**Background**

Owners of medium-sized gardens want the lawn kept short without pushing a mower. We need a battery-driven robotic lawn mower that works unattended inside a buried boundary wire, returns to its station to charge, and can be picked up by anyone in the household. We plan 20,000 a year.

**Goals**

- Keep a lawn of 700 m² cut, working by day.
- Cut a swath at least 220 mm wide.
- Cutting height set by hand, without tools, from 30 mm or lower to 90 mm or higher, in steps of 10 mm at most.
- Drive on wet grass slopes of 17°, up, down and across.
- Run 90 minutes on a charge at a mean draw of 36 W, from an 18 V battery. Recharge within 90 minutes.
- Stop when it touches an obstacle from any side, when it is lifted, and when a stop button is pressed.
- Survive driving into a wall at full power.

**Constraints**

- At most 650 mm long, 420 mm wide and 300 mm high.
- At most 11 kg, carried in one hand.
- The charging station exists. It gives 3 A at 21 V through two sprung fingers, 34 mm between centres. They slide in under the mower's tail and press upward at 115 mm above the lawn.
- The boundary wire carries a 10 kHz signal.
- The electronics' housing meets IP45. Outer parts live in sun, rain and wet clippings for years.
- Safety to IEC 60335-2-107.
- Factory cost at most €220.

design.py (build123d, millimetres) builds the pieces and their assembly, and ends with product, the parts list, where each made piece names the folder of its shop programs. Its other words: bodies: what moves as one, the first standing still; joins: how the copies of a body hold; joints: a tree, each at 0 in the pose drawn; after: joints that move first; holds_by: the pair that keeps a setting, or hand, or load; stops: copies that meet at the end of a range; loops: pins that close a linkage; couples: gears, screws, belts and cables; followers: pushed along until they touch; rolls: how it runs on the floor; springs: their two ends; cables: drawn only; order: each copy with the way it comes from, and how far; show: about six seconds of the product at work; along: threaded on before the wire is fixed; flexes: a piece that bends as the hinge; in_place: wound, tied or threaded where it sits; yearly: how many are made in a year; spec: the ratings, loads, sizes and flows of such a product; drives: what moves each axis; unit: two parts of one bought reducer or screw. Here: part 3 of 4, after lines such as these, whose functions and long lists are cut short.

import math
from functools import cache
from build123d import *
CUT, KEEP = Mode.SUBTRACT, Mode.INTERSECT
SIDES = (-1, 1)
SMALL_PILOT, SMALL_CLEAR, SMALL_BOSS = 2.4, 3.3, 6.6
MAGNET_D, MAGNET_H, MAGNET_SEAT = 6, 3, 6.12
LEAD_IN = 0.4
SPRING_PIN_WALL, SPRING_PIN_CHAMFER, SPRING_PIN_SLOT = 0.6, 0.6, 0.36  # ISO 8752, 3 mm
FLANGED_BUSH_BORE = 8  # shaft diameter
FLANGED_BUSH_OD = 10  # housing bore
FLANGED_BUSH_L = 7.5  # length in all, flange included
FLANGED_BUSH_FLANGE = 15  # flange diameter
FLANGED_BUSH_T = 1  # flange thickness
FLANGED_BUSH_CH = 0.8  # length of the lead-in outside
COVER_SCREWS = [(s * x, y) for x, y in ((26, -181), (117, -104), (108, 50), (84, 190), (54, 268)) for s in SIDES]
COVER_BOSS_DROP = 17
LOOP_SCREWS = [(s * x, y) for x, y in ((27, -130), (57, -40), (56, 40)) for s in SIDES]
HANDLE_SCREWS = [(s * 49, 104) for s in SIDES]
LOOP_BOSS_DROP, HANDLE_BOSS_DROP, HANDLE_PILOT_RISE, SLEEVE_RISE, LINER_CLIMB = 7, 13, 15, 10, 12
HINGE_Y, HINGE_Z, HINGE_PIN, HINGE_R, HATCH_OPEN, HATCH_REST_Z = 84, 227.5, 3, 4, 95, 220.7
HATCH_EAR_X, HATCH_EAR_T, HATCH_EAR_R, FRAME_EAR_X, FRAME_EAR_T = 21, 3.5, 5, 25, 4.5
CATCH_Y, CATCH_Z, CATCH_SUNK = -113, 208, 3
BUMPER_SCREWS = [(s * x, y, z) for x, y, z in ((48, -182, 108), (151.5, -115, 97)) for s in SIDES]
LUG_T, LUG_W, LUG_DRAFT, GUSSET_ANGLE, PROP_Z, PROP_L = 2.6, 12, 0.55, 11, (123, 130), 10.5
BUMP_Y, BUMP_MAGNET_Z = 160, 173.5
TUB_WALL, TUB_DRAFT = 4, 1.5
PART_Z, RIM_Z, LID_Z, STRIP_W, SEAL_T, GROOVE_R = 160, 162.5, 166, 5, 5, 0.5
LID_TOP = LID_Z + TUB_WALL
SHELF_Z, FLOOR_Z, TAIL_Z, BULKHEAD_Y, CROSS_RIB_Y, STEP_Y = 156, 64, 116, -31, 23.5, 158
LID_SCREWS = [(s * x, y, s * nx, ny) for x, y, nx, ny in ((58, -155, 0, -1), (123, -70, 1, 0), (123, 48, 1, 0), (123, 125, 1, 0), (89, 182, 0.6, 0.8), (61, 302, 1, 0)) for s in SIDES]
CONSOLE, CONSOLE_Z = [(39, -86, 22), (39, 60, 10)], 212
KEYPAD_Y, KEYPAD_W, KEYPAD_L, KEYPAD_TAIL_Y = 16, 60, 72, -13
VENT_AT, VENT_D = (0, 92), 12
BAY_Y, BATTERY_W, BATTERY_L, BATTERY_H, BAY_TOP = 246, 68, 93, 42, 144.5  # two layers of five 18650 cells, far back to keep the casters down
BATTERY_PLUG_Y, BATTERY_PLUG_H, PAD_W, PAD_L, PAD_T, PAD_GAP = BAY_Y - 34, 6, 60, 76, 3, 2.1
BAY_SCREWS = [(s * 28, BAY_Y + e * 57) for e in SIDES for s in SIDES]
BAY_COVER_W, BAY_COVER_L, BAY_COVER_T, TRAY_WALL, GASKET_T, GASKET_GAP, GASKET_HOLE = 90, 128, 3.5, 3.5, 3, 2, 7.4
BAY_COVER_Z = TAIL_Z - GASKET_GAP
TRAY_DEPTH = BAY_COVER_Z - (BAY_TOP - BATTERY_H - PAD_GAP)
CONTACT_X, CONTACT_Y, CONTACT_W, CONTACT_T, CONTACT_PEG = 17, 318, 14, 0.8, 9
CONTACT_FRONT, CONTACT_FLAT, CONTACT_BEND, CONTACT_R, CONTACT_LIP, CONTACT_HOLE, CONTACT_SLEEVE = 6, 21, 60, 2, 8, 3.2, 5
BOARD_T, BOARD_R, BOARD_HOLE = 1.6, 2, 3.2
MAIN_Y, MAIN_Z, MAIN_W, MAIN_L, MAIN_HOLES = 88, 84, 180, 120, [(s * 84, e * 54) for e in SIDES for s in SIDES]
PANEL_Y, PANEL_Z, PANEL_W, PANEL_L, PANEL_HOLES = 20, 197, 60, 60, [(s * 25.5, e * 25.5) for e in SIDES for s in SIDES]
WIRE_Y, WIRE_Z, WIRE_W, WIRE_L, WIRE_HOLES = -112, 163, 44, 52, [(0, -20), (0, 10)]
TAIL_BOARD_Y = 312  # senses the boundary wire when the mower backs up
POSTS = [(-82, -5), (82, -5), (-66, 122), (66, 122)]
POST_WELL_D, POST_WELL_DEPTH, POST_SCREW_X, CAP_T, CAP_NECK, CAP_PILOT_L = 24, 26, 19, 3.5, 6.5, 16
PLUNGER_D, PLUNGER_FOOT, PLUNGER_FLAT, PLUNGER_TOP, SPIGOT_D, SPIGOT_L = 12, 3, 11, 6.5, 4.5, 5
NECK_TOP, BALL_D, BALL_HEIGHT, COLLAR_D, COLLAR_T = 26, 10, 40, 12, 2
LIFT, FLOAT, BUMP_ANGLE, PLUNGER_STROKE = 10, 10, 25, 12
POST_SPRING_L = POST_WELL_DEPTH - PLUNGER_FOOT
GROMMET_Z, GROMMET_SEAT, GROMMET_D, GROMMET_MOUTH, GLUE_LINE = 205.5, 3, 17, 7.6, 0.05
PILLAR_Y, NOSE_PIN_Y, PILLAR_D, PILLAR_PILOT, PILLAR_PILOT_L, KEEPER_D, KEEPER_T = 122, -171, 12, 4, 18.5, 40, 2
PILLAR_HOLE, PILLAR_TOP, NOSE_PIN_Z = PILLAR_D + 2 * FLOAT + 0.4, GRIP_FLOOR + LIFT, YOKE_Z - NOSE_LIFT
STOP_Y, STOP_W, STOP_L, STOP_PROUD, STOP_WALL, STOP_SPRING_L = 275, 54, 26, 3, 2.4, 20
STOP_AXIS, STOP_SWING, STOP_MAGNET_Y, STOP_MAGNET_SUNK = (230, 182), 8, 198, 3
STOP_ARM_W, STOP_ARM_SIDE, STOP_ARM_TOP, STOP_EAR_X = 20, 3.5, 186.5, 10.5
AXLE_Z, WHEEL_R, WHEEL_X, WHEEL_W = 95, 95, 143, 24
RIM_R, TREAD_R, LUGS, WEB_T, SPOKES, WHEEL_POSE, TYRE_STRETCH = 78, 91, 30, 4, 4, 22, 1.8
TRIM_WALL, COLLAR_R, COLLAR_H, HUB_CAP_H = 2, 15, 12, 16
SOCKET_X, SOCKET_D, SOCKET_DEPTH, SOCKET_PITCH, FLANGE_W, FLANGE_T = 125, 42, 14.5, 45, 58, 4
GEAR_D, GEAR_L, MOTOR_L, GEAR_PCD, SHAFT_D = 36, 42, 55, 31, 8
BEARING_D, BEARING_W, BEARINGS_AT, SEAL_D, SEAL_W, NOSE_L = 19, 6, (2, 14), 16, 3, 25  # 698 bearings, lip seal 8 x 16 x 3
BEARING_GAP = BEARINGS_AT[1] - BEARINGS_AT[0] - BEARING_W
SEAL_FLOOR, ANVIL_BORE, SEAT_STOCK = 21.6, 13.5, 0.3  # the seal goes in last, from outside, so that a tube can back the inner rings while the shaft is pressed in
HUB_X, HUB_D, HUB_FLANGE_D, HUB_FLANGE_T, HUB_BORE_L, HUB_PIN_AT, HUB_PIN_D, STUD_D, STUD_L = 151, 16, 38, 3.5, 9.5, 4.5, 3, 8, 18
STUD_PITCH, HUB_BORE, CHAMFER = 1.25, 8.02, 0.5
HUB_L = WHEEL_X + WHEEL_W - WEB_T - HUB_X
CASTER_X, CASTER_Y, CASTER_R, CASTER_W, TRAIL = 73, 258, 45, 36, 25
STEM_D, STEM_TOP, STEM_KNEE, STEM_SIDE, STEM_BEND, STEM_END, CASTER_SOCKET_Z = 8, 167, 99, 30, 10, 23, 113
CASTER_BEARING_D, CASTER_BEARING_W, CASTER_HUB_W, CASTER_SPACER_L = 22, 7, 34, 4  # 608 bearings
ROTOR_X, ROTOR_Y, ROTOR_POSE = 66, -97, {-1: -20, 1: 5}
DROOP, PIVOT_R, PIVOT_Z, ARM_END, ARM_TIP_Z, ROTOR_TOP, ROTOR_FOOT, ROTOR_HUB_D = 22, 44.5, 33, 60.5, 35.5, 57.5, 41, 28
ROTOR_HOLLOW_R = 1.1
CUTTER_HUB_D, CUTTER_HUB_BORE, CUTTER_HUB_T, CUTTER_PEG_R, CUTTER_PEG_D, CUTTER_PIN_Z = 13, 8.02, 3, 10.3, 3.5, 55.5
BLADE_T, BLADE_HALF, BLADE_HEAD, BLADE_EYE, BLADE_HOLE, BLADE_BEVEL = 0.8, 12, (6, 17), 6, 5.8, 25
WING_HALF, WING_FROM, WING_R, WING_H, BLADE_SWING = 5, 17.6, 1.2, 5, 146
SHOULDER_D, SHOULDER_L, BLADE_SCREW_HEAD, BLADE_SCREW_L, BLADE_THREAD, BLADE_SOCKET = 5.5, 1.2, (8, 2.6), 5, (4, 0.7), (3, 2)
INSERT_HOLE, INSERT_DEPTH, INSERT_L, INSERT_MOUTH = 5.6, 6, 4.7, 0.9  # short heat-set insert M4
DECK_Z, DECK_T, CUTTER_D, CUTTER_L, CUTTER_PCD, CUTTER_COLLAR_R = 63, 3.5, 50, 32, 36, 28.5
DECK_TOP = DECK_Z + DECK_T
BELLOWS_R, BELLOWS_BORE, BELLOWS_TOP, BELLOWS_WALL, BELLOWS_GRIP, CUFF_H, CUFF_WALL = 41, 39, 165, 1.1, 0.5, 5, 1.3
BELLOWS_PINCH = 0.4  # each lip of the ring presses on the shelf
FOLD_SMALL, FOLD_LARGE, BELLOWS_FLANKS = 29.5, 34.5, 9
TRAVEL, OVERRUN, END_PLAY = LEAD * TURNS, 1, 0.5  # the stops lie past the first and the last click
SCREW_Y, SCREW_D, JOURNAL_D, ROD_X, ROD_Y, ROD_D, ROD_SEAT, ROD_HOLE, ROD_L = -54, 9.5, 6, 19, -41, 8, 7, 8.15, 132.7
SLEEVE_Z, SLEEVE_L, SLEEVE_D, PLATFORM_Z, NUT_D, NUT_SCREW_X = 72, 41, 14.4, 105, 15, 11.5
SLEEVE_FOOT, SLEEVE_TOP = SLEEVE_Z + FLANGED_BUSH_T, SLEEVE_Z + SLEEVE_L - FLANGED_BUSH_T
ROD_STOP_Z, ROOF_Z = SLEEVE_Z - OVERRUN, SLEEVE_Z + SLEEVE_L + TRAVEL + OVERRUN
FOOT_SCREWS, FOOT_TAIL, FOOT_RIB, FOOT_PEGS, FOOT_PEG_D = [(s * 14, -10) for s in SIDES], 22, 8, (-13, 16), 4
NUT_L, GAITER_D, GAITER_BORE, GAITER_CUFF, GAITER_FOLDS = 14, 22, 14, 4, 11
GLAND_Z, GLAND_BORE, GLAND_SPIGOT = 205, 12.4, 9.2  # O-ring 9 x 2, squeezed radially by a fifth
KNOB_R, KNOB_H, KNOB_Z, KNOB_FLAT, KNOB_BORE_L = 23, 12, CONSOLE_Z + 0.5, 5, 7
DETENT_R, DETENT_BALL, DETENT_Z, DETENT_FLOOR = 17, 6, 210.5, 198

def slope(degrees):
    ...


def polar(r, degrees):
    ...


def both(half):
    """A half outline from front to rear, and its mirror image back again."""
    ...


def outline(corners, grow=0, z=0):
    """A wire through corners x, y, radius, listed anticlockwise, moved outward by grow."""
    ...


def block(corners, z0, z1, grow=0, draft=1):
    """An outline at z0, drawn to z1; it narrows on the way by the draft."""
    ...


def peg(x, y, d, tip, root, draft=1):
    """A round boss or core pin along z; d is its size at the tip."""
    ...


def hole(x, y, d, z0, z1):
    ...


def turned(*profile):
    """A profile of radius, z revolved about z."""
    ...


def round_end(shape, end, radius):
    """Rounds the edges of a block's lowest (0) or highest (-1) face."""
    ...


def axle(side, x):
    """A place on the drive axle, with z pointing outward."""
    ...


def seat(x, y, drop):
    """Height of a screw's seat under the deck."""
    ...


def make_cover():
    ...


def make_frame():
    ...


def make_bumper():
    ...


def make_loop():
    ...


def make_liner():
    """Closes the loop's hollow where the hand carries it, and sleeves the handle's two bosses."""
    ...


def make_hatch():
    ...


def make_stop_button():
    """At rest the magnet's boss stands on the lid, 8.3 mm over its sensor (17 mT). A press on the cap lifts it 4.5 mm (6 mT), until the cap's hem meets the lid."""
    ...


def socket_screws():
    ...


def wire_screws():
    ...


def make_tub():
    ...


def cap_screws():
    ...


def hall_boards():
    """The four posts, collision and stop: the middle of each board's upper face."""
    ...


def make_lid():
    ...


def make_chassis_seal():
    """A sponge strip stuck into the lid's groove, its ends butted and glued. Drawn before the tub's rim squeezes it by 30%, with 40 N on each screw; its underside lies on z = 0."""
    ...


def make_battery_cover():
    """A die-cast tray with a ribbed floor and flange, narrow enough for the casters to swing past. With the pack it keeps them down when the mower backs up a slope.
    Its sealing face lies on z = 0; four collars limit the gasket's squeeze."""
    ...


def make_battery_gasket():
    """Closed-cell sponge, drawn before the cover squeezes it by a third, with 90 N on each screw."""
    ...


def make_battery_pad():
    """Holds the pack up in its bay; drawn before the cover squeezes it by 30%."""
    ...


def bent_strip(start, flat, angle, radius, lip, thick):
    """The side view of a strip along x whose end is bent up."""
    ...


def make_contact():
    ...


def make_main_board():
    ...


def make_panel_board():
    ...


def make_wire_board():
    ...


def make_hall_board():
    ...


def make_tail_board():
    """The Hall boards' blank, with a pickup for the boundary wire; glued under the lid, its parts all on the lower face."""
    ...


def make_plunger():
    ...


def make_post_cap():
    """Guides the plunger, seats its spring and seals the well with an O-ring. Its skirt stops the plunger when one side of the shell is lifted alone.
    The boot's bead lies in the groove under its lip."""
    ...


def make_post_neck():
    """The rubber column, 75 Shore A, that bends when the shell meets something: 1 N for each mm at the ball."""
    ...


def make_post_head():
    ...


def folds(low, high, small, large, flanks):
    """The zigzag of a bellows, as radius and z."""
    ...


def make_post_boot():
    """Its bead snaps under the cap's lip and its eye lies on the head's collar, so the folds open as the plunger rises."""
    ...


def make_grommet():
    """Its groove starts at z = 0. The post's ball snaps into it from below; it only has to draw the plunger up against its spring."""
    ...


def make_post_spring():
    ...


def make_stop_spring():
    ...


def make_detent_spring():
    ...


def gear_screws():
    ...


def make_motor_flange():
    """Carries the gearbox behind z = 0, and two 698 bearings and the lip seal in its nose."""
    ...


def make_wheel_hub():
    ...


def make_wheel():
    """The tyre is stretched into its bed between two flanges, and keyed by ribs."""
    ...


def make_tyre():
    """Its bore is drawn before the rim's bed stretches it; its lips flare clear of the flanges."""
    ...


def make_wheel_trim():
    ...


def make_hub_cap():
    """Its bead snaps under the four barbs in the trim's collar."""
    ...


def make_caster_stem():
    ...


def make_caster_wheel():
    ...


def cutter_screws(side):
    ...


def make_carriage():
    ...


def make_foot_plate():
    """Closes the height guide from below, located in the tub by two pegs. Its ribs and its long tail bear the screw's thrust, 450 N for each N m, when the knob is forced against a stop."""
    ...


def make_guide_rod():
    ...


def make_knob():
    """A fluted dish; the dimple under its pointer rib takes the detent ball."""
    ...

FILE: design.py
def bellows_inside():
    cuff = CUTTER_COLLAR_R - 0.03
    return [(cuff, DECK_TOP), (cuff, DECK_TOP + CUFF_H), *folds(DECK_TOP + CUFF_H + 1, BELLOWS_TOP, FOLD_SMALL, FOLD_LARGE, BELLOWS_FLANKS)]


def make_bellows():
    """Its grooved ring snaps into the tub's shelf from above, and its cuff is tied to the carriage's collar. The folds hang from the ring's top:
    at the greatest height they stack 9 mm high in 16 mm of room, between the motor and the ring's bore. The ring is drawn before the shelf squeezes it."""
    inside, top, root, lip = bellows_inside(), SHELF_Z + TUB_WALL, BELLOWS_R + BELLOWS_GRIP, BELLOWS_R + 2
    under, low, high = BELLOWS_TOP - BELLOWS_WALL, SHELF_Z + BELLOWS_PINCH, top - BELLOWS_PINCH
    groove = [(FOLD_LARGE + 0.6, under), (BELLOWS_BORE, under), (BELLOWS_BORE, SHELF_Z - 2.5), (BELLOWS_R - 0.5, SHELF_Z - 2.5), (lip, SHELF_Z - 0.5), (lip, low), (root, low),
              (root, high), (lip, high), (lip, top + 2), (BELLOWS_R, top + 3), (BELLOWS_R, BELLOWS_TOP)]
    with BuildPart() as p:
        with BuildSketch(Plane.XZ):
            Polygon(*[(r + CUFF_WALL, z) for r, z in inside[:2]], *[(r + BELLOWS_WALL, z) for r, z in inside[2:-1]], *groove, *inside[::-1], align=None)
        revolve(axis=Axis.Z)
    return p.part


def pivot(turn=0):
    """Where a blade hangs under its arm: x runs down the arm, z is the pivot."""
    return Rot(0, 0, turn) * Pos(PIVOT_R, 0, PIVOT_Z) * Rot(0, DROOP, 0)


def arm_underside(x):
    return PIVOT_Z - (x - PIVOT_R) * slope(DROOP)


def under_arms(reach=90):
    """All that lies under the rotor's drooping arms."""
    r = ROTOR_HUB_D / 2 + 1
    half = [(r, -reach, arm_underside(r)), (reach, -reach, arm_underside(reach)), (reach, -reach, -10)]
    return Solid.extrude(Face(Wire.make_polygon(both(half))), (0, 2 * reach, 0))


def rotor_hollows():
    """The channel under each arm, on both sides of the blade's insert, and the groove round the hub."""
    roof = Plane((ARM_END, 0, ARM_TIP_Z - 3), z_dir=(ROTOR_TOP - ARM_TIP_Z, 0, ARM_END - ROTOR_HUB_D / 2))
    channels = [block(c, 25, 58, draft=0.6).split(roof, Keep.BOTTOM) for c in ([(15.5, -4.6, 2), (39.5, -3.6, 2), (39.5, 3.6, 2), (15.5, 4.6, 2)], [(52, -3, 1.5), (58, -2.6, 1.5), (58, 2.6, 1.5), (52, 3, 1.5)])]
    hollows = [Rot(0, 0, a) * c for c in channels for a in (0, 180)] + [turned((9.1, 43), (12, 43), (11.8, ROTOR_TOP - 3), (9.3, ROTOR_TOP - 3))]
    return [round_end(h, -1, ROTOR_HOLLOW_R) for h in hollows]


def insert_cores():
    """Each insert's seat is cored upright, and drilled square to its arm afterwards."""
    core = peg(PIVOT_R, 0, INSERT_HOLE - 1, PIVOT_Z + 8, PIVOT_Z - 3) & pivot() * hole(0, 0, INSERT_HOLE - 0.2, -1, INSERT_DEPTH - 0.1)
    return [Rot(0, 0, a) * core for a in (0, 180)]


@cache
def rotor_moulding():
    back = Plane((ARM_END, 0, ARM_TIP_Z), z_dir=(ROTOR_TOP - ARM_TIP_Z, 0, ARM_END - ROTOR_HUB_D / 2))
    arm = block([(10, -7.3, 1), (ARM_END, -5, 4), (ARM_END, 5, 4), (10, 7.3, 1)], 25, ROTOR_TOP, draft=0.6).split(back, Keep.BOTTOM)
    with BuildPart() as p:
        add([peg(0, 0, ROTOR_HUB_D, ROTOR_TOP, 40), arm, Rot(0, 0, 180) * arm])
        add(under_arms(), mode=CUT)
        add(rotor_hollows(), mode=CUT)
        add([peg(0, 0, 18, ROTOR_FOOT, 50)] + [peg(0, s * CUTTER_PEG_R, CUTTER_PEG_D - 0.25, ROTOR_TOP + 2.8, ROTOR_TOP - 1) for s in SIDES])
        add([peg(0, 0, CUTTER_HUB_D + 0.05, CUTTER_HUB_Z, ROTOR_TOP, 0.5), hole(0, 0, 5.3, ROTOR_FOOT, ROTOR_FOOT + 4), *insert_cores()], mode=CUT)
    return p.part


def make_rotor():
    r = INSERT_HOLE / 2
    with BuildPart() as p:
        add(rotor_moulding())
        add([pivot(a) * turned((0, -1), (r, -1), (r, INSERT_DEPTH), (0, INSERT_DEPTH + r * slope(31))) for a in (0, 180)], mode=CUT)
    return p.part


CUTTER_HUB_Z = ROTOR_FOOT + 3
CUTTER_HUB_L = ROTOR_TOP + CUTTER_HUB_T - CUTTER_HUB_Z


def make_cutter_hub():
    r, flange, bore = CUTTER_HUB_D / 2, CUTTER_HUB_L - CUTTER_HUB_T, CUTTER_HUB_BORE / 2
    with BuildPart() as p:
        with BuildSketch(Plane.XZ):
            Polygon((bore, 0), (r - CHAMFER, 0), (r, CHAMFER), (r, flange), (ROTOR_HUB_D / 2, flange), (ROTOR_HUB_D / 2, CUTTER_HUB_L - CHAMFER), (ROTOR_HUB_D / 2 - CHAMFER, CUTTER_HUB_L),
                    (bore + LEAD_IN, CUTTER_HUB_L), (bore, CUTTER_HUB_L - LEAD_IN), align=None)
        revolve(axis=Axis.Z)
        add([hole(0, s * CUTTER_PEG_R, CUTTER_PEG_D, flange, CUTTER_HUB_L) for s in SIDES], mode=CUT)
        with Locations((0, 0, CUTTER_PIN_Z - CUTTER_HUB_Z)):
            Cylinder(HUB_PIN_D / 2, CUTTER_HUB_D + 1, rotation=(0, 90, 0), mode=CUT)
    return p.part


def blade_outline(end):
    """Half the flat blade from its eye to its wing, as x, y and corner radius."""
    a, b = BLADE_HEAD
    return [(-BLADE_EYE, -BLADE_EYE, BLADE_EYE - 0.5), (a, -BLADE_EYE, 1), (a, -BLADE_HALF, 0.6), (b, -BLADE_HALF, 0.6), (b, -WING_HALF, 0.5), (end, -WING_HALF, 0.5)]


def make_blade():
    """Double-edged, with its tip turned up as a wing."""
    half = blade_outline(WING_FROM + 2)
    with BuildPart() as p:
        extrude(Face(outline(half + [(x, -y, r) for x, y, r in half[::-1]])), amount=BLADE_T)
        split(bisect_by=Plane.YZ.offset(WING_FROM), keep=Keep.BOTTOM)
        extrude(bent_strip(WING_FROM - 1, WING_FROM, 90, WING_R, WING_H - WING_R - BLADE_T, BLADE_T), amount=WING_HALF, both=True)
        with BuildSketch(Plane.YZ):
            for s in SIDES:
                Polygon(*[(s * BLADE_HALF, 0), (s * BLADE_HALF, 2), (s * (BLADE_HALF - 2 / slope(BLADE_BEVEL)), 2)][::s], align=None)
        extrude(amount=WING_FROM, mode=CUT)
        Hole(BLADE_HOLE / 2)
    return p.part


def blade_screw_head():
    """From the rolling diameter over shoulder and head to the axis, as radius and z."""
    (d, pitch), r, top = BLADE_THREAD, BLADE_SCREW_HEAD[0] / 2, SHOULDER_L + BLADE_SCREW_HEAD[1]
    return [((d - 0.65 * pitch) / 2, 0), (SHOULDER_D / 2, 0), (SHOULDER_D / 2, SHOULDER_L), (r, SHOULDER_L), (r, top - CHAMFER), (r - CHAMFER, top), (0, top)]


def make_blade_screw():
    """A shoulder screw M4; its shoulder bears on z = 0."""
    (d, pitch), (flats, deep), head = BLADE_THREAD, BLADE_SOCKET, blade_screw_head()
    with BuildPart() as p:
        with BuildSketch(Plane.XZ):
            Polygon((0, -BLADE_SCREW_L), (d / 2 - LEAD_IN, -BLADE_SCREW_L), (d / 2, LEAD_IN - BLADE_SCREW_L), (d / 2, -pitch), (head[0][0], -pitch), *head, align=None)
        revolve(axis=Axis.Z)
        with BuildSketch(Plane.XY.offset(head[-1][1])):
            RegularPolygon(flats / 2, 6, major_radius=False)
        extrude(amount=-deep, mode=CUT)
    return p.part


# ---------------------------------------------------------------- Bought parts

def pan_screw(d, length, head, high, tip):
    """A pan head with a cross recess; its shank points to -z."""
    with BuildPart() as p:
        add(turned((0, -length), (d / 2 - tip / 2, -length), (d / 2, tip - length), (d / 2, 0), (head / 2, 0), (head / 2, 0.55 * high), (head / 3, high), (0, high)))
        with BuildSketch(Plane.XY.offset(high)):
            Rectangle(d, d / 4)
            Rectangle(d / 4, d)
        extrude(amount=-0.55 * high, mode=CUT)
    return p.part


def tapping_screw(d, length):
    return pan_screw(d, length, 1.9 * d, 0.83 * d, 0.8 * d)


def m3_screw(length):
    return pan_screw(3, length, 5.6, 2.4, 0.4)


def make_rotor_screw():
    """ISO 7380 M5 x 12"""
    with BuildPart() as p:
        add(turned((0, -12), (1.9, -12), (2.5, -11.4), (2.5, 0), (4.75, 0), (4.75, 0.4), (4.3, 1.1), (3.3, 2.1), (1.9, 2.75), (0, 2.75)))
        with BuildSketch(Plane.XY.offset(2.75)):
            RegularPolygon(1.5, 6, major_radius=False)
        extrude(amount=-1.9, mode=CUT)
    return p.part


def make_blade_insert():
    """Its counterbored mouth takes the run-out of the screw's thread, so that the shoulder seats on brass."""
    r, outside = BLADE_THREAD[0] / 2, INSERT_HOLE / 2 + 0.025
    with BuildPart() as p:
        add(turned((r + 0.1, 0), (outside, 0), (outside, INSERT_L), (r, INSERT_L), (r, INSERT_MOUTH), (r + 0.1, INSERT_MOUTH)))
    return p.part


def sleeve(bore, outside, length):
    with BuildPart() as p:
        with BuildSketch():
            Circle(outside / 2)
            Circle(bore / 2, mode=CUT)
        extrude(amount=length)
    return p.part


def lock_nut(d, flats, hexagon, high):
    """ISO 10511, with its nylon ring in a crown."""
    with BuildPart() as p:
        with BuildSketch():
            RegularPolygon(flats / 2, 6, major_radius=False)
        extrude(amount=hexagon)
        add(Solid.make_cone(0.47 * flats, 0.4 * flats, high - hexagon, Plane.XY.offset(hexagon)))
        Hole(d / 2)
    return p.part


def pin(d, length):
    with BuildPart() as p:
        Cylinder(d / 2, length, align=(Align.CENTER, Align.CENTER, Align.MIN))
        chamfer(p.edges().filter_by(GeomType.CIRCLE), 0.2)
    return p.part


def spring_pin(length):
    with BuildPart() as p:
        Cylinder(HUB_PIN_D / 2, length)
        chamfer(p.edges().filter_by(GeomType.CIRCLE), SPRING_PIN_CHAMFER, SPRING_PIN_WALL / 2)
        Cylinder(HUB_PIN_D / 2 - SPRING_PIN_WALL, length, mode=CUT)
        with Locations((0, -HUB_PIN_D / 2)):
            Box(SPRING_PIN_SLOT, HUB_PIN_D, length, mode=CUT)
    return p.part


def o_ring(bore, cord):
    with BuildPart() as p:
        Torus((bore + cord) / 2, cord / 2)
    return p.part


def make_gear_motor():
    """Brushless motor with Hall sensors and three planetary stages; its face lies on z = 0."""
    r, end = GEAR_D / 2, -GEAR_L - MOTOR_L
    with BuildPart() as p:
        add(turned((SHAFT_D / 2 + 0.03, -20), (SHAFT_D / 2 + 0.03, 0), (7.5, 0), (7.5, BEARINGS_AT[0]), (BEARING_D / 2 - 0.03, BEARINGS_AT[0]), (BEARING_D / 2 - 0.03, 0), (r, 0), (r, 6 - GEAR_L), (r - 1, 6 - GEAR_L),
                   (r - 1, -GEAR_L), (r - 0.1, -GEAR_L), (r - 0.1, end + 8), (r - 1.5, end + 8), (r - 1.5, end), (0, end), (0, -20)))
        add([hole(x, y, 3, 0, -7) for x, y in gear_screws()], mode=CUT)
    return p.part


def make_gear_shaft():
    end = HUB_X - SOCKET_X + HUB_BORE_L - 0.5
    with BuildPart() as p:
        add(turned((0, -19.9), (SHAFT_D / 2, -19.9), (SHAFT_D / 2, end - 0.5), (SHAFT_D / 2 - 0.5, end), (0, end)))
        with Locations((0, 0, HUB_X - SOCKET_X + HUB_PIN_AT)):
            Cylinder(HUB_PIN_D / 2, 2 * SHAFT_D, rotation=(0, 90, 0), mode=CUT)
    return p.part


def make_cutter_motor():
    """Sealed brushless motor; its face lies on z = 0 and its shaft points down."""
    r = CUTTER_D / 2
    with BuildPart() as p:
        add(turned((SHAFT_D / 2 + 0.03, 24), (SHAFT_D / 2 + 0.03, -2), (8, -2), (8, 0), (r, 0), (r, CUTTER_L - 6), (r - 3, CUTTER_L - 3), (9, CUTTER_L - 3), (8, CUTTER_L), (0, CUTTER_L), (0, 24)))
        add([hole(*polar(CUTTER_PCD / 2, a), 3, 0, 6) for a in (90, 210, 330)], mode=CUT)
    return p.part


CUTTER_SHAFT_END, CUTTER_SHAFT_TAP = CUTTER_HUB_Z + 0.5 - DECK_TOP, 9


def make_cutter_shaft():
    with BuildPart() as p:
        add(turned((2.5, CUTTER_SHAFT_END), (SHAFT_D / 2 - 0.4, CUTTER_SHAFT_END), (SHAFT_D / 2, CUTTER_SHAFT_END + 0.4), (SHAFT_D / 2, 23.9), (0, 23.9), (0, CUTTER_SHAFT_END + CUTTER_SHAFT_TAP),
                   (2.5, CUTTER_SHAFT_END + CUTTER_SHAFT_TAP)))
        with Locations((0, 0, CUTTER_PIN_Z - DECK_TOP)):
            Cylinder(HUB_PIN_D / 2, 2 * SHAFT_D, rotation=(0, 90, 0), mode=CUT)
    return p.part


SCREW_TOP = KNOB_Z + KNOB_BORE_L


def make_lead_screw():
    """With its two journals, and a flat and an M3 hole for the knob."""
    r, j = SCREW_D / 2, JOURNAL_D / 2
    with BuildPart() as p:
        add(turned((0, FLOOR_Z), (j - 0.5, FLOOR_Z), (j, FLOOR_Z + 0.5), (j, SLEEVE_Z), (r, SLEEVE_Z), (r, ROOF_Z - END_PLAY), (j, ROOF_Z - END_PLAY), (j, SCREW_TOP - CHAMFER), (j - CHAMFER, SCREW_TOP), (1.5, SCREW_TOP), (1.5, SCREW_TOP - 8), (0, SCREW_TOP - 8)))
        with Locations((KNOB_FLAT - j, 0, KNOB_Z)):
            Box(3, 8, 10, align=(Align.MIN, Align.CENTER, Align.MIN), mode=CUT)
    return p.part


def make_lead_nut():
    with BuildPart() as p:
        add(turned((SCREW_D / 2 + 0.03, -NUT_L), (NUT_D / 2, -NUT_L), (NUT_D / 2, 0), (15, 0), (15, 3.5), (SCREW_D / 2 + 0.03, 3.5)))
        add([hole(s * NUT_SCREW_X, 0, SMALL_CLEAR, 0, 4) for s in SIDES], mode=CUT)
    return p.part


def make_screw_gaiter():
    """Keeps clippings off the thread that the rising carriage uncovers. One cuff grips the foot plate's boss, the other the nut; drawn folded, before they are stretched on."""
    low, high, cuff, wall = SLEEVE_Z, PLATFORM_Z - NUT_L, GAITER_BORE / 2, 1.4
    inside = [(cuff, low - GAITER_CUFF), *folds(low, high, cuff, GAITER_D / 2 - 2.2, 2 * GAITER_FOLDS), (cuff, high + GAITER_CUFF)]
    outside = [(cuff + wall, low - GAITER_CUFF), *folds(low, high, cuff + wall, GAITER_D / 2, 2 * GAITER_FOLDS), (cuff + wall, high + GAITER_CUFF)]
    with BuildPart() as p:
        add(turned(*outside, *inside[::-1]))
    return p.part

def make_flanged_bush_bush():
    with BuildPart() as bush:
        with Locations((0, 0, FLANGED_BUSH_T - FLANGED_BUSH_L)):
            Cylinder(FLANGED_BUSH_OD / 2, FLANGED_BUSH_L, align=(Align.CENTER, Align.CENTER, Align.MIN))
        chamfer(bush.edges().filter_by(GeomType.CIRCLE).sort_by(Axis.Z)[0], FLANGED_BUSH_CH, FLANGED_BUSH_CH * math.tan(math.radians(30)), reference=bush.faces().filter_by(GeomType.CYLINDER)[0])
        Cylinder(FLANGED_BUSH_FLANGE / 2, FLANGED_BUSH_T, align=(Align.CENTER, Align.CENTER, Align.MIN))
        Cylinder(FLANGED_BUSH_BORE / 2, 3 * FLANGED_BUSH_L, mode=Mode.SUBTRACT)
        rims = bush.edges().filter_by(GeomType.CIRCLE)
        chamfer(rims.group_by(Axis.Z)[-1].sort_by(SortBy.RADIUS)[0], 0.3 * FLANGED_BUSH_T)
        fillet(rims.group_by(Axis.Z)[-1].sort_by(SortBy.RADIUS)[-1], 0.2 * FLANGED_BUSH_T)
    return bush.part


def make_lock_washer():
    with BuildPart() as p:
        add(turned((3.98, 0), (6, 0), (7.5, 0.8), (7.5, 1.3), (5.8, 0.5), (3.98, 0.5)))
    return p.part


def make_bellows_tie():
    r = CUTTER_COLLAR_R + 0.8 * CUFF_WALL
    with BuildPart() as p:
        add(sleeve(2 * r, 2 * r + 2.2, 3.6))
        with Locations((r + 2.4, 0, 2.5)):
            Box(4, 6, 5)
    return p.part


def make_battery():
    with BuildPart() as p:
        Box(BATTERY_W, BATTERY_L, BATTERY_H, align=(Align.CENTER, Align.CENTER, Align.MIN))
        fillet(p.edges().filter_by(Axis.X), 8)
        fillet(p.faces().filter_by(Axis.X).edges(), 3)
        with Locations((0, BATTERY_PLUG_Y - BAY_Y, BATTERY_H)):  # its socket, with the lead's plug in it
            Box(13, 8, BATTERY_PLUG_H, align=(Align.CENTER, Align.CENTER, Align.MIN))
    return p.part


def make_keypad():
    """Film keypad with a start key, four cursor keys, an on key and three lamps."""
    with BuildPart() as p:
        with BuildSketch():
            RectangleRounded(KEYPAD_W, KEYPAD_L, 6)
        extrude(amount=0.8)
        with BuildSketch(Plane.XY.offset(0.8)):
            with Locations((0, 25)):
                RectangleRounded(34, 11, 4)
            with Locations((0, 0), (0, 11), (0, -11), (-13, 0), (13, 0)):
                Circle(4.5)
            with Locations((-12, -25), (0, -25), (12, -25)):
                Circle(2)
        extrude(amount=0.5)
    return p.part


def make_vent():
    with BuildPart() as p:
        add(turned((0, 3), (7, 3), (8.5, 2), (8.5, 0), (VENT_D / 2 - 0.05, 0), (VENT_D / 2 - 0.05, -TUB_WALL), (VENT_D / 2 + 0.35, -TUB_WALL), (VENT_D / 2 - 0.5, -6), (4.8, -6), (4.8, 1), (0, 1)))
    return p.part


def make_ring_terminal():
    with BuildPart() as p:
        add(sleeve(3.2, 6.4, 0.8))
        with Locations((6, 0, 0.4)):
            Box(7, 3, 0.8)
        with Locations((11, 0, 1.8)):
            Cylinder(1.8, 7, rotation=(0, 90, 0))
    return p.part


# ---------------------------------------------------------------- Assembly

UNDER = Rot(180, 0, 0)  # turns a screw to go in from below
ROTORS = [Pos(s * ROTOR_X, ROTOR_Y) * Rot(0, 0, ROTOR_POSE[s]) for s in SIDES]
PIVOTS = [r * pivot(a) for r in ROTORS for a in (0, 180)]
CARTRIDGES = [axle(s, SOCKET_X) for s in SIDES]
HUBS = [axle(s, HUB_X) * Rot(0, 0, -s * WHEEL_POSE) for s in SIDES]
WHEELS = [h * Pos(0, 0, WHEEL_X - HUB_X) for h in HUBS]
CASTERS = [Pos(s * CASTER_X, CASTER_Y) for s in SIDES]
CASTER_AXLES = [c * Pos(0, TRAIL, CASTER_R) * Rot(0, 90, 0) for c in CASTERS]
POST_PLACES = [Pos(x, y, LID_TOP) for x, y in POSTS]
CONTACTS = [Pos(s * CONTACT_X, CONTACT_Y, TAIL_Z - CONTACT_T) * Rot(0, 0, 90) for s in SIDES]
HALL_BOARDS = [Pos(x, y, z - BOARD_T) * Rot(0, 0, 180 * (y < 0)) for x, y, z in hall_boards()]  # each plug faces the axle
TAIL_BOARD = Pos(0, TAIL_BOARD_Y, LID_Z - BOARD_T)
KEEPERS = [Pos(0, PILLAR_Y, PILLAR_TOP), Pos(0, NOSE_PIN_Y, NOSE_PIN_Z) * UNDER]

if __name__ == "__main__":
    long_screw, short_screw, small_screw, loop_screw = tapping_screw(3.9, 16), tapping_screw(3.9, 13), tapping_screw(2.9, 9.5), tapping_screw(2.9, 13)
    motor_screw, magnet, lock_washer, bush = m3_screw(8), pin(MAGNET_D, MAGNET_H), make_lock_washer(), make_flanged_bush_bush()
    spacer, face_ring = sleeve(STEM_D + 0.1, 12, CASTER_SPACER_L), o_ring(43, 2)

    def copies(piece, places):
        return [place * piece for place in places]

    assembly = Compound(children=[
        make_tub(),  # Tub-1
        make_lid(),  # Lid-1
        Pos(0, 0, LID_Z - SEAL_T) * make_chassis_seal(),  # Chassis seal-1
        make_cover(),  # Cover-1
        make_frame(),  # Frame-1
        make_bumper(),  # Bumper-1
        make_loop(),  # Loop-1
        make_liner(),  # Handle liner-1
        make_hatch(),  # Hatch-1
        make_stop_button(),  # Stop button-1
        Pos(0, STOP_Y, LID_TOP) * make_stop_spring(),  # Stop spring-1
        *copies(pin(HINGE_PIN, 10), [Pos(s * (STOP_EAR_X + FRAME_EAR_T - 10), *STOP_AXIS) * Rot(0, s * 90, 0) for s in SIDES]),  # Stop pin
        *copies(sleeve(5.3, KEEPER_D, KEEPER_T), KEEPERS),  # Keeper washer
        *copies(tapping_screw(4.8, 19), [k * Pos(0, 0, KEEPER_T) for k in KEEPERS]),  # Keeper screw
        *copies(pin(HINGE_PIN, 10), [Pos(s * (HATCH_EAR_X - 1.5), HINGE_Y, HINGE_Z) * Rot(0, s * 90, 0) for s in SIDES]),  # Hatch pin
        *copies(magnet, [Pos(0, CATCH_Y, CATCH_Z + CATCH_SUNK), Pos(0, CATCH_Y, CATCH_Z - 2.5 - MAGNET_H)]),  # Catch magnet
        *copies(magnet, [*(p * Pos(0, 0, -POST_WELL_DEPTH) for p in POST_PLACES), Pos(0, BUMP_Y, BUMP_MAGNET_Z), Pos(0, STOP_MAGNET_Y, LID_TOP + STOP_MAGNET_SUNK)]),  # Sensor magnet
        *copies(short_screw, [Pos(x, y, seat(x, y, COVER_BOSS_DROP) - 3) * UNDER for x, y in COVER_SCREWS]),  # Cover screw
        *copies(long_screw, [Pos(x, y, seat(x, y, HANDLE_BOSS_DROP) - 3) * UNDER for x, y in HANDLE_SCREWS]),  # Handle screw
        *copies(loop_screw, [Pos(x, y, seat(x, y, LOOP_BOSS_DROP) - 2.5) * UNDER for x, y in LOOP_SCREWS]),  # Loop screw
        *copies(short_screw, [Pos(x, y + LUG_T, z) * Rot(-90, 0, 0) for x, y, z in BUMPER_SCREWS]),  # Bumper screw
        *copies(make_grommet(), [Pos(x, y, GROMMET_Z) for x, y in POSTS]),  # Grommet
        *copies(make_plunger(), POST_PLACES),  # Plunger
        *copies(make_post_spring(), [p * Pos(0, 0, -POST_SPRING_L) for p in POST_PLACES]),  # Post spring
        *copies(make_post_cap(), POST_PLACES),  # Post cap
        *copies(o_ring(26, 1.5), [p * Pos(0, 0, 0.56) for p in POST_PLACES]),  # Cap ring
        *copies(loop_screw, [Pos(x, y, LID_TOP + CAP_T) for x, y in cap_screws()]),  # Cap screw
        *copies(make_post_neck(), POST_PLACES),  # Post neck
        *copies(make_post_head(), POST_PLACES),  # Post head
        *copies(make_post_boot(), POST_PLACES),  # Post boot
        *copies(long_screw, [Pos(x, y, LID_TOP) for x, y, *_ in LID_SCREWS]),  # Lid screw
        Pos(0, KEYPAD_Y, CONSOLE_Z) * make_keypad(),  # Keypad-1
        Pos(*VENT_AT, LID_TOP) * make_vent(),  # Vent-1
        Pos(0, MAIN_Y, MAIN_Z) * make_main_board(),  # Main board-1
        *copies(small_screw, [Pos(x, MAIN_Y + y, MAIN_Z + BOARD_T) for x, y in MAIN_HOLES]),  # Main board screw
        Pos(0, PANEL_Y, PANEL_Z) * UNDER * make_panel_board(),  # Panel board-1
        *copies(small_screw, [Pos(x, PANEL_Y + y, PANEL_Z - BOARD_T) * UNDER for x, y in PANEL_HOLES]),  # Panel board screw
        Pos(0, WIRE_Y, WIRE_Z) * make_wire_board(),  # Wire board-1
        *copies(small_screw, [Pos(x, y, WIRE_Z + BOARD_T) for x, y in wire_screws()]),  # Wire board screw
        *copies(make_hall_board(), HALL_BOARDS),  # Hall board
        *copies(small_screw, [Pos(x + s * POST_SCREW_X, y, z - BOARD_T) * UNDER for x, y, z in hall_boards() for s in SIDES]),  # Hall board screw
        TAIL_BOARD * make_tail_board(),  # Tail board-1
        Pos(0, BAY_Y, BAY_TOP - BATTERY_H) * make_battery(),  # Battery-1
        Pos(0, BAY_Y, BAY_COVER_Z) * make_battery_gasket(),  # Battery gasket-1
        Pos(0, BAY_Y, BAY_COVER_Z - TRAY_DEPTH) * make_battery_pad(),  # Battery pad-1
        Pos(0, BAY_Y, BAY_COVER_Z) * make_battery_cover(),  # Battery cover-1
        *copies(long_screw, [Pos(x, y, BAY_COVER_Z - BAY_COVER_T) * UNDER for x, y in BAY_SCREWS]),  # Battery screw
        *copies(make_contact(), CONTACTS),  # Charging contact
        *copies(o_ring(8, 1.5), [c * Pos(0, 0, CONTACT_T + 0.56) for c in CONTACTS]),  # Contact ring
        *copies(sleeve(CONTACT_HOLE, CONTACT_SLEEVE, TUB_WALL), [c * Pos(0, 0, CONTACT_T) for c in CONTACTS]),  # Contact sleeve
        *copies(m3_screw(12), [c * UNDER for c in CONTACTS]),  # Contact screw
        *copies(make_ring_terminal(), [c * Pos(0, 0, CONTACT_T + TUB_WALL) * Rot(0, 0, -90 * s) for c, s in zip(CONTACTS, SIDES)]),  # Ring terminal
        *copies(lock_nut(3, 5.5, 2.4, 4), [c * Pos(0, 0, CONTACT_T + TUB_WALL + 0.8) for c in CONTACTS]),  # Contact nut
        *copies(make_motor_flange(), CARTRIDGES),  # Motor flange
        *copies(face_ring, [c * Pos(0, 0, 0.75) for c in CARTRIDGES]),  # Flange ring
        *copies(long_screw, [c * Pos(x, y, FLANGE_T) for c in CARTRIDGES for x, y in socket_screws()]),  # Flange screw
        *copies(make_gear_motor(), CARTRIDGES),  # Gear motor
        *copies(make_gear_shaft(), [h * Pos(0, 0, SOCKET_X - HUB_X) for h in HUBS]),  # Gear shaft
        *copies(m3_screw(10), [c * Pos(x, y, FLANGE_T) for c in CARTRIDGES for x, y in gear_screws()]),  # Gear screw
        *copies(sleeve(11.7, BEARING_D, BEARING_W), [c * Pos(0, 0, z) for c in CARTRIDGES for z in BEARINGS_AT]),  # Axle bearing outer
        *copies(sleeve(SHAFT_D, 11.5, BEARING_W), [c * Pos(0, 0, z) for c in CARTRIDGES for z in BEARINGS_AT]),  # Axle bearing inner
        *copies(sleeve(16, BEARING_D - 0.1, BEARING_GAP), [c * Pos(0, 0, BEARINGS_AT[0] + BEARING_W) for c in CARTRIDGES]),  # Bearing spacer
        *copies(sleeve(SHAFT_D + 0.1, 11, BEARING_GAP), [c * Pos(0, 0, BEARINGS_AT[0] + BEARING_W) for c in CARTRIDGES]),  # Shaft spacer
        *copies(sleeve(SHAFT_D, SEAL_D, SEAL_W), [c * Pos(0, 0, SEAL_FLOOR) for c in CARTRIDGES]),  # Shaft seal
        *copies(make_wheel_hub(), HUBS),  # Wheel hub
        *copies(spring_pin(16), [h * Pos(0, 0, HUB_PIN_AT) * Rot(0, 90, 0) for h in HUBS]),  # Hub pin
        *copies(make_wheel(), WHEELS),  # Wheel
        *copies(make_tyre(), WHEELS),  # Tyre
        *copies(make_wheel_trim(), [w * Pos(0, 0, WHEEL_W) for w in WHEELS]),  # Wheel trim
        *copies(sleeve(8.4, 24, 2), [w * Pos(0, 0, WHEEL_W + TRIM_WALL) for w in WHEELS]),  # Wheel washer
        *copies(lock_nut(STUD_D, 13, 6.8, 9.2), [w * Pos(0, 0, WHEEL_W + TRIM_WALL + 2) for w in WHEELS]),  # Wheel nut
        *copies(make_hub_cap(), [w * Pos(0, 0, WHEEL_W) for w in WHEELS]),  # Hub cap
        *copies(make_caster_stem(), CASTERS),  # Caster stem
        *copies(bush, [c * at for at in (Pos(0, 0, CASTER_SOCKET_Z) * UNDER, Pos(0, 0, PART_Z)) for c in CASTERS]),  # Caster bush
        *copies(spacer, [c * Pos(0, 0, CASTER_SOCKET_Z - FLANGED_BUSH_T) * UNDER for c in CASTERS]),  # Stem spacer
        *copies(lock_washer, [c * Pos(0, 0, PART_Z + FLANGED_BUSH_T + 0.3) for c in CASTERS]),  # Stem washer
        *copies(make_caster_wheel(), CASTER_AXLES),  # Caster wheel
        *copies(sleeve(12.7, CASTER_BEARING_D, CASTER_BEARING_W), [c * at * Pos(0, 0, CASTER_HUB_W / 2 - CASTER_BEARING_W) for at in (Pos(), UNDER) for c in CASTER_AXLES]),  # Caster bearing outer
        *copies(sleeve(STEM_D, 12.5, CASTER_BEARING_W), [c * at * Pos(0, 0, CASTER_HUB_W / 2 - CASTER_BEARING_W) for at in (Pos(), UNDER) for c in CASTER_AXLES]),  # Caster bearing inner
        *copies(sleeve(STEM_D + 0.1, 12, CASTER_HUB_W - 2 * CASTER_BEARING_W), [c * Pos(0, 0, CASTER_BEARING_W - CASTER_HUB_W / 2) for c in CASTER_AXLES]),  # Hub spacer
        *copies(spacer, [c * Pos(0, 0, CASTER_HUB_W / 2) for c in CASTER_AXLES]),  # Axle spacer
        *copies(lock_washer, [c * UNDER * Pos(0, 0, CASTER_HUB_W / 2) for c in CASTER_AXLES]),  # Axle washer
        make_carriage(),  # Carriage-1
        *copies(bush, [Pos(s * ROD_X, ROD_Y) * at for at in (Pos(0, 0, SLEEVE_FOOT) * UNDER, Pos(0, 0, SLEEVE_TOP)) for s in SIDES]),  # Guide bush
        make_foot_plate(),  # Foot plate-1
        *copies(long_screw, [Pos(x, y, FLOOR_Z - TUB_WALL) * UNDER for x, y in FOOT_SCREWS]),  # Foot screw
        *copies(make_guide_rod(), [Pos(s * ROD_X, ROD_Y, ROD_STOP_Z - ROD_SEAT) for s in SIDES]),  # Guide rod
        Pos(0, SCREW_Y) * make_lead_screw(),  # Lead screw-1
        Pos(0, SCREW_Y, PLATFORM_Z) * make_lead_nut(),  # Lead nut-1
        Pos(0, SCREW_Y) * make_screw_gaiter(),  # Screw gaiter-1
        *copies(m3_screw(10), [Pos(s * NUT_SCREW_X, SCREW_Y, PLATFORM_Z + 3.5) for s in SIDES]),  # Nut screw
        Pos(0, SCREW_Y, GLAND_Z + 1) * o_ring(9, 2),  # Screw ring-1
        Pos(0, SCREW_Y, KNOB_Z) * make_knob(),  # Knob-1
        Pos(0, SCREW_Y, SCREW_TOP + 2) * motor_screw,  # Knob screw-1
        Pos(0, SCREW_Y - DETENT_R, DETENT_Z) * Sphere(DETENT_BALL / 2),  # Detent ball-1
        Pos(0, SCREW_Y - DETENT_R, DETENT_FLOOR) * make_detent_spring(),  # Detent spring-1
        *copies(face_ring, [Pos(s * ROTOR_X, ROTOR_Y, DECK_TOP - 0.75) for s in SIDES]),  # Motor ring
        *copies(make_cutter_motor(), [Pos(s * ROTOR_X, ROTOR_Y, DECK_TOP) for s in SIDES]),  # Cutter motor
        *copies(make_cutter_shaft(), [r * Pos(0, 0, DECK_TOP) for r in ROTORS]),  # Cutter shaft
        *copies(motor_screw, [Pos(x, y, DECK_Z) * UNDER for s in SIDES for x, y in cutter_screws(s)]),  # Cutter screw
        *copies(make_bellows(), [Pos(s * ROTOR_X, ROTOR_Y) for s in SIDES]),  # Bellows
        *copies(make_bellows_tie(), [Pos(s * ROTOR_X, ROTOR_Y, DECK_TOP) * Rot(0, 0, 90 + 90 * s) for s in SIDES]),  # Bellows tie
        *copies(make_cutter_hub(), [r * Pos(0, 0, CUTTER_HUB_Z) for r in ROTORS]),  # Cutter hub
        *copies(spring_pin(12), [r * Pos(0, 0, CUTTER_PIN_Z) * Rot(0, 90, 0) for r in ROTORS]),  # Cutter pin
        *copies(make_rotor(), ROTORS),  # Rotor
        *copies(sleeve(5.3, 15, 1.2), [r * Pos(0, 0, ROTOR_FOOT - 1.2) for r in ROTORS]),  # Rotor washer
        *copies(make_rotor_screw(), [r * Pos(0, 0, ROTOR_FOOT - 1.2) * UNDER for r in ROTORS]),  # Rotor screw
        *copies(make_blade_insert(), PIVOTS),  # Blade insert
        *copies(make_blade(), [p * Pos(0, 0, -SHOULDER_L) for p in PIVOTS]),  # Blade
        *copies(make_blade_screw(), [p * UNDER for p in PIVOTS]),  # Blade screw
    ])


# ---------------------------------------------------------------- Product

def all_of(name, count):
    return [f"{name}-{k + 1}" for k in range(count)]


def each(number, *names):
    return [f"{name}-{number}" for name in names]


def pairs(a, b, count, how):
    return [[p, q, how] for p, q in zip(all_of(a, count), all_of(b, count))]


def put(copies, way, travel=40):
    return {"put": [copies] if isinstance(copies, str) else copies, "from": list(way), "travel": travel}


def made(name, material, finish, **more):
    return {name: {"folder": name.lower().replace(" ", "_"), "material": material, "finish": finish, **more}}


def bought(what, *names, **more):
    return {name: {"bought": what, **more} for name in names}


def thread(d, pitch, start, end, male=False):
    return {"male": male, "d": d, "pitch": pitch, "from": list(start), "to": list(end)}


def bending(name, on, moves, at, axis, rubber):
    return {"name": name, "type": "hinge", "on": on, "moves": moves, "at": list(at), "axis": list(axis), "range": [-BUMP_ANGLE, BUMP_ANGLE], "flexes": rubber}


def sealing_screw(name, length):
    return bought(f"self-sealing pan head screw M3 x {length}, with an O-ring under its head and a locking patch", name, material="stainless steel 304", finish="stainless steel",
                  threads=[thread(3, 0.5, (0, 0, 0), (0, 0, -length), True)])


def slotted_pin(name, length):
    return bought(f"slotted spring pin ISO 8752 3 x {length}, heavy duty, 6.32 kN", name, material="stainless spring steel 301", finish="stainless steel", flexible=True)


def place(location):
    return list(location.position)


def normal(location):
    return list(location.z_axis.direction)


UP, DOWN = (0, 0, 1), (0, 0, -1)
GREY, DARK, BLACK, TURQUOISE = "#929395 plastic", "#3b3b3d plastic", "#1f1f21 plastic", "#1fb0cc plastic"
NAMES = {-1: "left", 1: "right"}  # as seen from the front
HEIGHTS = [-OVERRUN, TRAVEL + OVERRUN]
POST_BEND_Z = LID_TOP + (PLUNGER_TOP + NECK_TOP) / 2
GEAR_MOTOR = "brushless planetary gear motor 36 mm, 18 V 15 W, 100:1, 35 rpm, 3 N m, Hall sensors"
CUTTER_MOTOR = "sealed brushless motor 50 mm, 18 V 25 W, 3000 rpm, 0.08 N m, Hall sensors"
LEAD_SCREW = "lead screw 3/8 in, lead 1/3 in, with flanged acetal nut"


def shell_steps():
    top = [{"put": ["Cover-1"]}, {"group": "handle", "steps": [{"put": ["Loop-1"]}, put("Handle liner-1", DOWN, 50)]}, put("@handle", UP, 60),
           put(all_of("Loop screw", 6), DOWN), put("Catch magnet-2", DOWN)]
    return [{"put": ["Frame-1"]}, put(all_of("Grommet", 4), DOWN), put("Sensor magnet-5", DOWN), put("Bumper-1", (0, -1, 0), 120), put(all_of("Bumper screw", 4), (0, 1, 0), 20),
            {"group": "top", "steps": top}, put("@top", UP, 90), put(all_of("Cover screw", 10) + all_of("Handle screw", 2), DOWN)]


def closing_steps():
    """The shell is pressed onto its posts and made captive; then the hatch goes in."""
    return [{"group": "shell", "steps": shell_steps()}, put("@shell", UP, 200), put("Keeper washer-1", UP, 70), put("Keeper screw-1", UP, 70), put("Keeper washer-2", DOWN, 90), put("Keeper screw-2", DOWN, 90),
            {"group": "flap", "steps": [{"put": ["Hatch-1"]}, put("Catch magnet-1", DOWN)]}, put("@flap", UP, 60), put("Hatch pin-1", (1, 0, 0), 12), put("Hatch pin-2", (-1, 0, 0), 12)]


def cutter_steps():
    return [{"put": ["Carriage-1"]}, put(all_of("Guide bush", 2), DOWN), put(all_of("Guide bush", 4)[2:], UP), put(all_of("Motor ring", 2), UP),
            *(put(each(k, "Cutter motor", "Cutter shaft"), UP, 60) for k in (1, 2)), put(all_of("Cutter screw", 6), DOWN), put(all_of("Cutter hub", 2), DOWN),
            *(put(f"Cutter pin-{k}", r.x_axis.direction, 20) for k, r in enumerate(ROTORS, 1)),
            put(["Lead screw-1", "Lead nut-1"], UP, 60), put(all_of("Nut screw", 2), UP), put("Screw gaiter-1", DOWN),
            {"group": "guide", "steps": [{"put": ["Foot plate-1"]}, put(all_of("Guide rod", 2), UP)]}, put("@guide", DOWN, 150)]


def cartridge_steps(k, s):
    inward, outward = (-s, 0, 0), (s, 0, 0)
    return [{"put": [f"Motor flange-{k}"]}, put(each(2 * k, "Axle bearing outer", "Axle bearing inner"), inward), put(f"Bearing spacer-{k}", inward), put(f"Shaft spacer-{k}", inward),
            put(each(2 * k - 1, "Axle bearing outer", "Axle bearing inner"), inward), put(each(k, "Gear motor", "Gear shaft"), inward, 60),
            put(all_of("Gear screw", 8)[4 * k - 4:4 * k], outward), put(f"Shaft seal-{k}", outward), put(f"Wheel hub-{k}", outward),
            put(f"Hub pin-{k}", HUBS[k - 1].x_axis.direction), put(f"Flange ring-{k}", inward, 110)]


def caster_steps(k):
    wheel = [{"put": [f"Caster wheel-{k}"]}, put(each(k, "Caster bearing outer", "Caster bearing inner"), (1, 0, 0)), put(f"Hub spacer-{k}", (-1, 0, 0)),
             put(each(k + 2, "Caster bearing outer", "Caster bearing inner"), (-1, 0, 0))]
    return [{"put": [f"Caster stem-{k}"]}, put(f"Stem spacer-{k}", UP, 70), put(f"Axle spacer-{k}", (-1, 0, 0), 60), {"group": f"caster wheel {k}", "steps": wheel},
            put(f"@caster wheel {k}", (-1, 0, 0), 60), put(f"Axle washer-{k}", (-1, 0, 0))]


def lid_steps():
    return [{"put": ["Lid-1"]}, *({"group": f"plunger {k}", "steps": [{"put": [f"Plunger-{k}"]}, put(f"Sensor magnet-{k}", DOWN)]} for k in range(1, 5)),
            *(put(f"@plunger {k}", UP) for k in range(1, 5)), put(all_of("Post spring", 4), UP), put(all_of("Cap ring", 4), UP), put(all_of("Post cap", 4), UP), put(all_of("Cap screw", 8), UP),
            put(all_of("Post neck", 4), UP), put(all_of("Post head", 4), UP), put(all_of("Post boot", 4), UP, 50), put(["Keypad-1", "Vent-1"], UP), put("Stop spring-1", UP),
            {"group": "stop", "steps": [{"put": ["Stop button-1"]}, put("Sensor magnet-6", DOWN)]}, put("@stop", UP, 50), put("Stop pin-1", (-1, 0, 0), 15), put("Stop pin-2", (1, 0, 0), 15),
            put(["Panel board-1", "Tail board-1", *all_of("Hall board", 6)], DOWN, 70), put(all_of("Panel board screw", 4) + all_of("Hall board screw", 12), DOWN, 70), put("Chassis seal-1", DOWN)]


def wheel_steps(k, s):
    out = (s, 0, 0)
    return [{"group": f"wheel {k}", "steps": [{"put": [f"Wheel-{k}"]}, put(f"Tyre-{k}", (-s, 0, 0))]}, put(f"@wheel {k}", out), *(put(c, out) for c in each(k, "Wheel trim", "Wheel washer", "Wheel nut", "Hub cap"))]


def rotor_steps(k):
    arms = [(n, [-v for v in normal(PIVOTS[n - 1])]) for n in (2 * k - 1, 2 * k)]
    return [{"group": f"rotor {k}", "steps": [{"put": [f"Rotor-{k}"]}, *(put(c, way) for n, way in arms for c in each(n, "Blade insert", "Blade", "Blade screw"))]},
            put(f"@rotor {k}", DOWN), put(f"Rotor washer-{k}", DOWN), put(f"Rotor screw-{k}", DOWN)]


def lead(d, *points, finish="black rubber"):
    """A cable through points on the chassis, or on the body that a point names first."""
    spots = [(p[0], p[1:]) if isinstance(p[0], str) else ("chassis", p) for p in points]
    ways = [(Vector(spots[min(i + 1, len(spots) - 1)][1]) - Vector(spots[max(i - 1, 0)][1])).normalized() for i in range(len(spots))]
    return {"d": d, "finish": finish, "through": [[body, list(at), list(way)] for (body, at), way in zip(spots, ways)]}


# Sockets, as x, y on each board
MAIN_PLUGS = {"left cutter": (-62, -35), "left wheel": (-22, -35), "right wheel": (22, -35), "right cutter": (62, -35), "battery": (0, 52), "charger": (-24, 52), "panel": (40, 52), "wire": (46, 4), "tail": (66, 52)}
PANEL_PLUGS = {"main": (0, -24), "front left": (-23, 14), "front right": (23, 14), "rear left": (-23, -14), "rear right": (23, -14), "collision": (-16, -24), "stop": (16, -24), "keypad": (0, 22)}
HALL_PLUG, WIRE_PLUG = (10, 3), (0, 21)  # the Hall board's opens sideways, toward -y
PANEL_CORES = ("+3V3", "GND", "TO_PANEL", "TO_MAIN", "STOP_OK", "LIFT_L", "LIFT_R", "BUMP", "POWER")
WIRE_CORES = ("+3V3", "WIRE1", "WIRE2", "GND")


def main_plug(name, above=0):
    x, y = MAIN_PLUGS[name]
    return x, MAIN_Y + y, MAIN_Z + BOARD_T + above


def panel_plug(name, below=0):
    x, y = PANEL_PLUGS[name]
    return x, PANEL_Y - y, PANEL_Z - BOARD_T - below


def hall_plug(k, out=0):
    return place(HALL_BOARDS[k] * Pos(HALL_PLUG[0], HALL_PLUG[1] - 6 - out, -2.4))


product = {
    "name": "Twin-rotor robotic lawn mower",
    "yearly": 20000,
    "pieces": {
        **made("Cover", "ASA", GREY), **made("Frame", "ASA", DARK), **made("Bumper", "PP", BLACK), **made("Loop", "PA6-GF30", TURQUOISE), **made("Handle liner", "PA6-GF30", BLACK),
        **made("Hatch", "ASA", "#9a9b9d plastic"), **made("Stop button", "ASA", "#d8321e plastic"), **made("Stop spring", "stainless steel 304", "stainless steel"),
        **made("Tub", "PBT-GF30", BLACK), **made("Lid", "PBT-GF30", DARK),
        **made("Battery cover", "zinc", "#1f1f21 paint"), **made("Battery gasket", "foam", "black rubber"), **made("Battery pad", "foam", "black rubber"),
        **made("Charging contact", "phosphor bronze", "nickel"),
        **made("Main board", "FR4", "green plastic"), **made("Panel board", "FR4", "green plastic"), **made("Hall board", "FR4", "green plastic"), **made("Wire board", "FR4", "green plastic"), **made("Tail board", "FR4", "green plastic"),
        **made("Grommet", "rubber EPDM", "black rubber"), **made("Plunger", "PBT-GF30", BLACK), **made("Post spring", "stainless steel 304", "stainless steel"),
        **made("Post cap", "acetal (POM)", BLACK), **made("Post neck", "rubber NR", "black rubber"), **made("Post head", "PA6", BLACK), **made("Post boot", "rubber EPDM", "black rubber"),
        **made("Motor flange", "zinc", "zinc"),
        **made("Wheel hub", "stainless steel 303", "stainless steel", threads=[thread(STUD_D, STUD_PITCH, (0, 0, HUB_L + 3), (0, 0, HUB_L + STUD_L), True)]),
        **made("Wheel", "PBT-GF30", DARK), **made("Tyre", "rubber EPDM", "black rubber"), **made("Wheel trim", "ASA", TURQUOISE), **made("Hub cap", "PP", GREY),
        **made("Caster stem", "stainless steel 304", "stainless steel"), **made("Caster wheel", "PBT-GF30", BLACK),
        **made("Carriage", "aluminium A380", "aluminium"), **made("Foot plate", "zinc", "zinc"), **made("Guide rod", "stainless steel 304", "stainless steel"),
        **made("Knob", "PA6-GF30", TURQUOISE), **made("Detent spring", "stainless steel 304", "stainless steel"), **made("Bellows", "rubber EPDM", "black rubber"),
        **made("Cutter hub", "aluminium 6061-T6", "aluminium"), **made("Rotor", "PA6-GF30", BLACK), **made("Blade", "stainless steel 420", "stainless steel"),
        **made("Blade screw", "bolt steel 23MnB4", "zinc steel", threads=[thread(*BLADE_THREAD, (0, 0, -BLADE_SCREW_L), (0, 0, -BLADE_THREAD[1]), True)]),
        **bought("TAPPING 3.9x16", "Lid screw", "Flange screw", "Foot screw", "Battery screw", "Handle screw"), **bought("TAPPING 3.9x13", "Cover screw", "Bumper screw"),
        **bought("TAPPING 2.9x9.5", "Main board screw", "Panel board screw", "Hall board screw", "Wire board screw"), **bought("TAPPING 2.9x13", "Loop screw", "Cap screw"),
        **bought("TAPPING 4.8x19", "Keeper screw"), **bought("mudguard washer 5.3 x 40 x 2", "Keeper washer", material="stainless steel 304", finish="stainless steel"),
        **bought("ISO7045 M3x8", "Cutter screw", "Knob screw"), **bought("ISO7045 M3x10", "Nut screw"), **bought("ISO10511 M3", "Contact nut"),
        **sealing_screw("Gear screw", 10), **sealing_screw("Contact screw", 12),
        **bought("ISO7380 M5x12", "Rotor screw", finish="blackened steel"), **bought("large washer ISO 7093 M5", "Rotor washer", material="steel", finish="blackened steel"),
        **bought("large washer ISO 7093 M8", "Wheel washer", material="steel", finish="zinc steel"), **bought("ISO7040 M8", "Wheel nut"),
        # The insert is drawn at its pilot; its knurl, 6.3 across, melts into the arm
        **bought("knurled heat-set threaded insert M4 x 4.7, counterbored, for a 5.6 hole", "Blade insert", material="brass C360", finish="brass", threads=[thread(*BLADE_THREAD, (0, 0, INSERT_MOUTH), (0, 0, INSERT_L))]),
        **bought("half-length grooved pin ISO 8741 3 x 10", "Hatch pin", "Stop pin", material="stainless steel 303", finish="stainless steel"),  # its grooves grip the fixed ear; drawn plain
        **slotted_pin("Hub pin", 16), **slotted_pin("Cutter pin", 12), **bought("BALL 6", "Detent ball"),
        **bought("MAGNET 6x3", "Catch magnet", "Sensor magnet"),  # each sensor magnet has its south pole down; one that is reversed or lost reads as stop, lift or collision
        **bought("ORING 43x2", "Flange ring", "Motor ring"), **bought("ORING 8x1.5", "Contact ring"), **bought("ORING 9x2", "Screw ring"), **bought("ORING 26x1.5", "Cap ring"),
        **bought("self-adhesive closed-cell EPDM sponge strip 5 x 5, from the roll", "Chassis seal", material="foam", finish="black rubber"),
        **bought("round bellows gaiter, cuffs 14, outside 22, 25 to 110 long", "Screw gaiter", material="rubber NBR", finish="black rubber"),
        **bought("spacer sleeve 3.2 x 5 x 4", "Contact sleeve", material="brass C360", finish="nickel"),  # the screw clamps strip, sleeve and terminal metal to metal
        **bought("BEARING 698-2RS, sealed ball bearing 8 x 19 x 6", "Axle bearing outer", "Axle bearing inner", material="bearing steel 100Cr6", finish="steel"),
        **bought("BEARING 608-2RS, sealed ball bearing 8 x 22 x 7", "Caster bearing outer", "Caster bearing inner", material="bearing steel 100Cr6", finish="steel"),
        **bought("spacer sleeve 16 x 19 x 6", "Bearing spacer", material="steel", finish="steel"),
        **bought("spacer sleeve 8.1 x 11 x 6", "Shaft spacer", material="steel", finish="steel"),  # hands the pressing force from one inner ring to the other
        **bought("spacer sleeve 8.1 x 12 x 20", "Hub spacer", material="stainless steel 304", finish="stainless steel"),
        **bought("spacer sleeve 8.1 x 12 x 4", "Stem spacer", "Axle spacer", material="stainless steel 304", finish="stainless steel"),  # each is seated on a bend of the stem
        **bought("rotary shaft seal 8 x 16 x 3, NBR", "Shaft seal", material="rubber NBR", finish="black rubber", grams=1.5),
        **bought("flanged plain bush 8 x 10 x 7.5, flange 15, plastic", "Caster bush", "Guide bush", material="filled pa6 with solid lubricant", finish="dark grey plastic", grams=0.45),
        **bought("push-on lock washer clip 8 mm", "Stem washer", "Axle washer", material="stainless spring steel 301", finish="stainless steel", flexible=True),
        **bought("cable tie 3.6 x 300, nylon, 180 N", "Bellows tie", material="PA6", finish="white plastic", flexible=True),
        **bought(GEAR_MOTOR, "Gear motor", material="steel", finish="zinc steel", grams=480, threads=[thread(3, 0.5, (x, y, 0), (x, y, -7)) for x, y in gear_screws()]),
        **bought(GEAR_MOTOR, "Gear shaft", material="steel C45", finish="steel", grams=22),
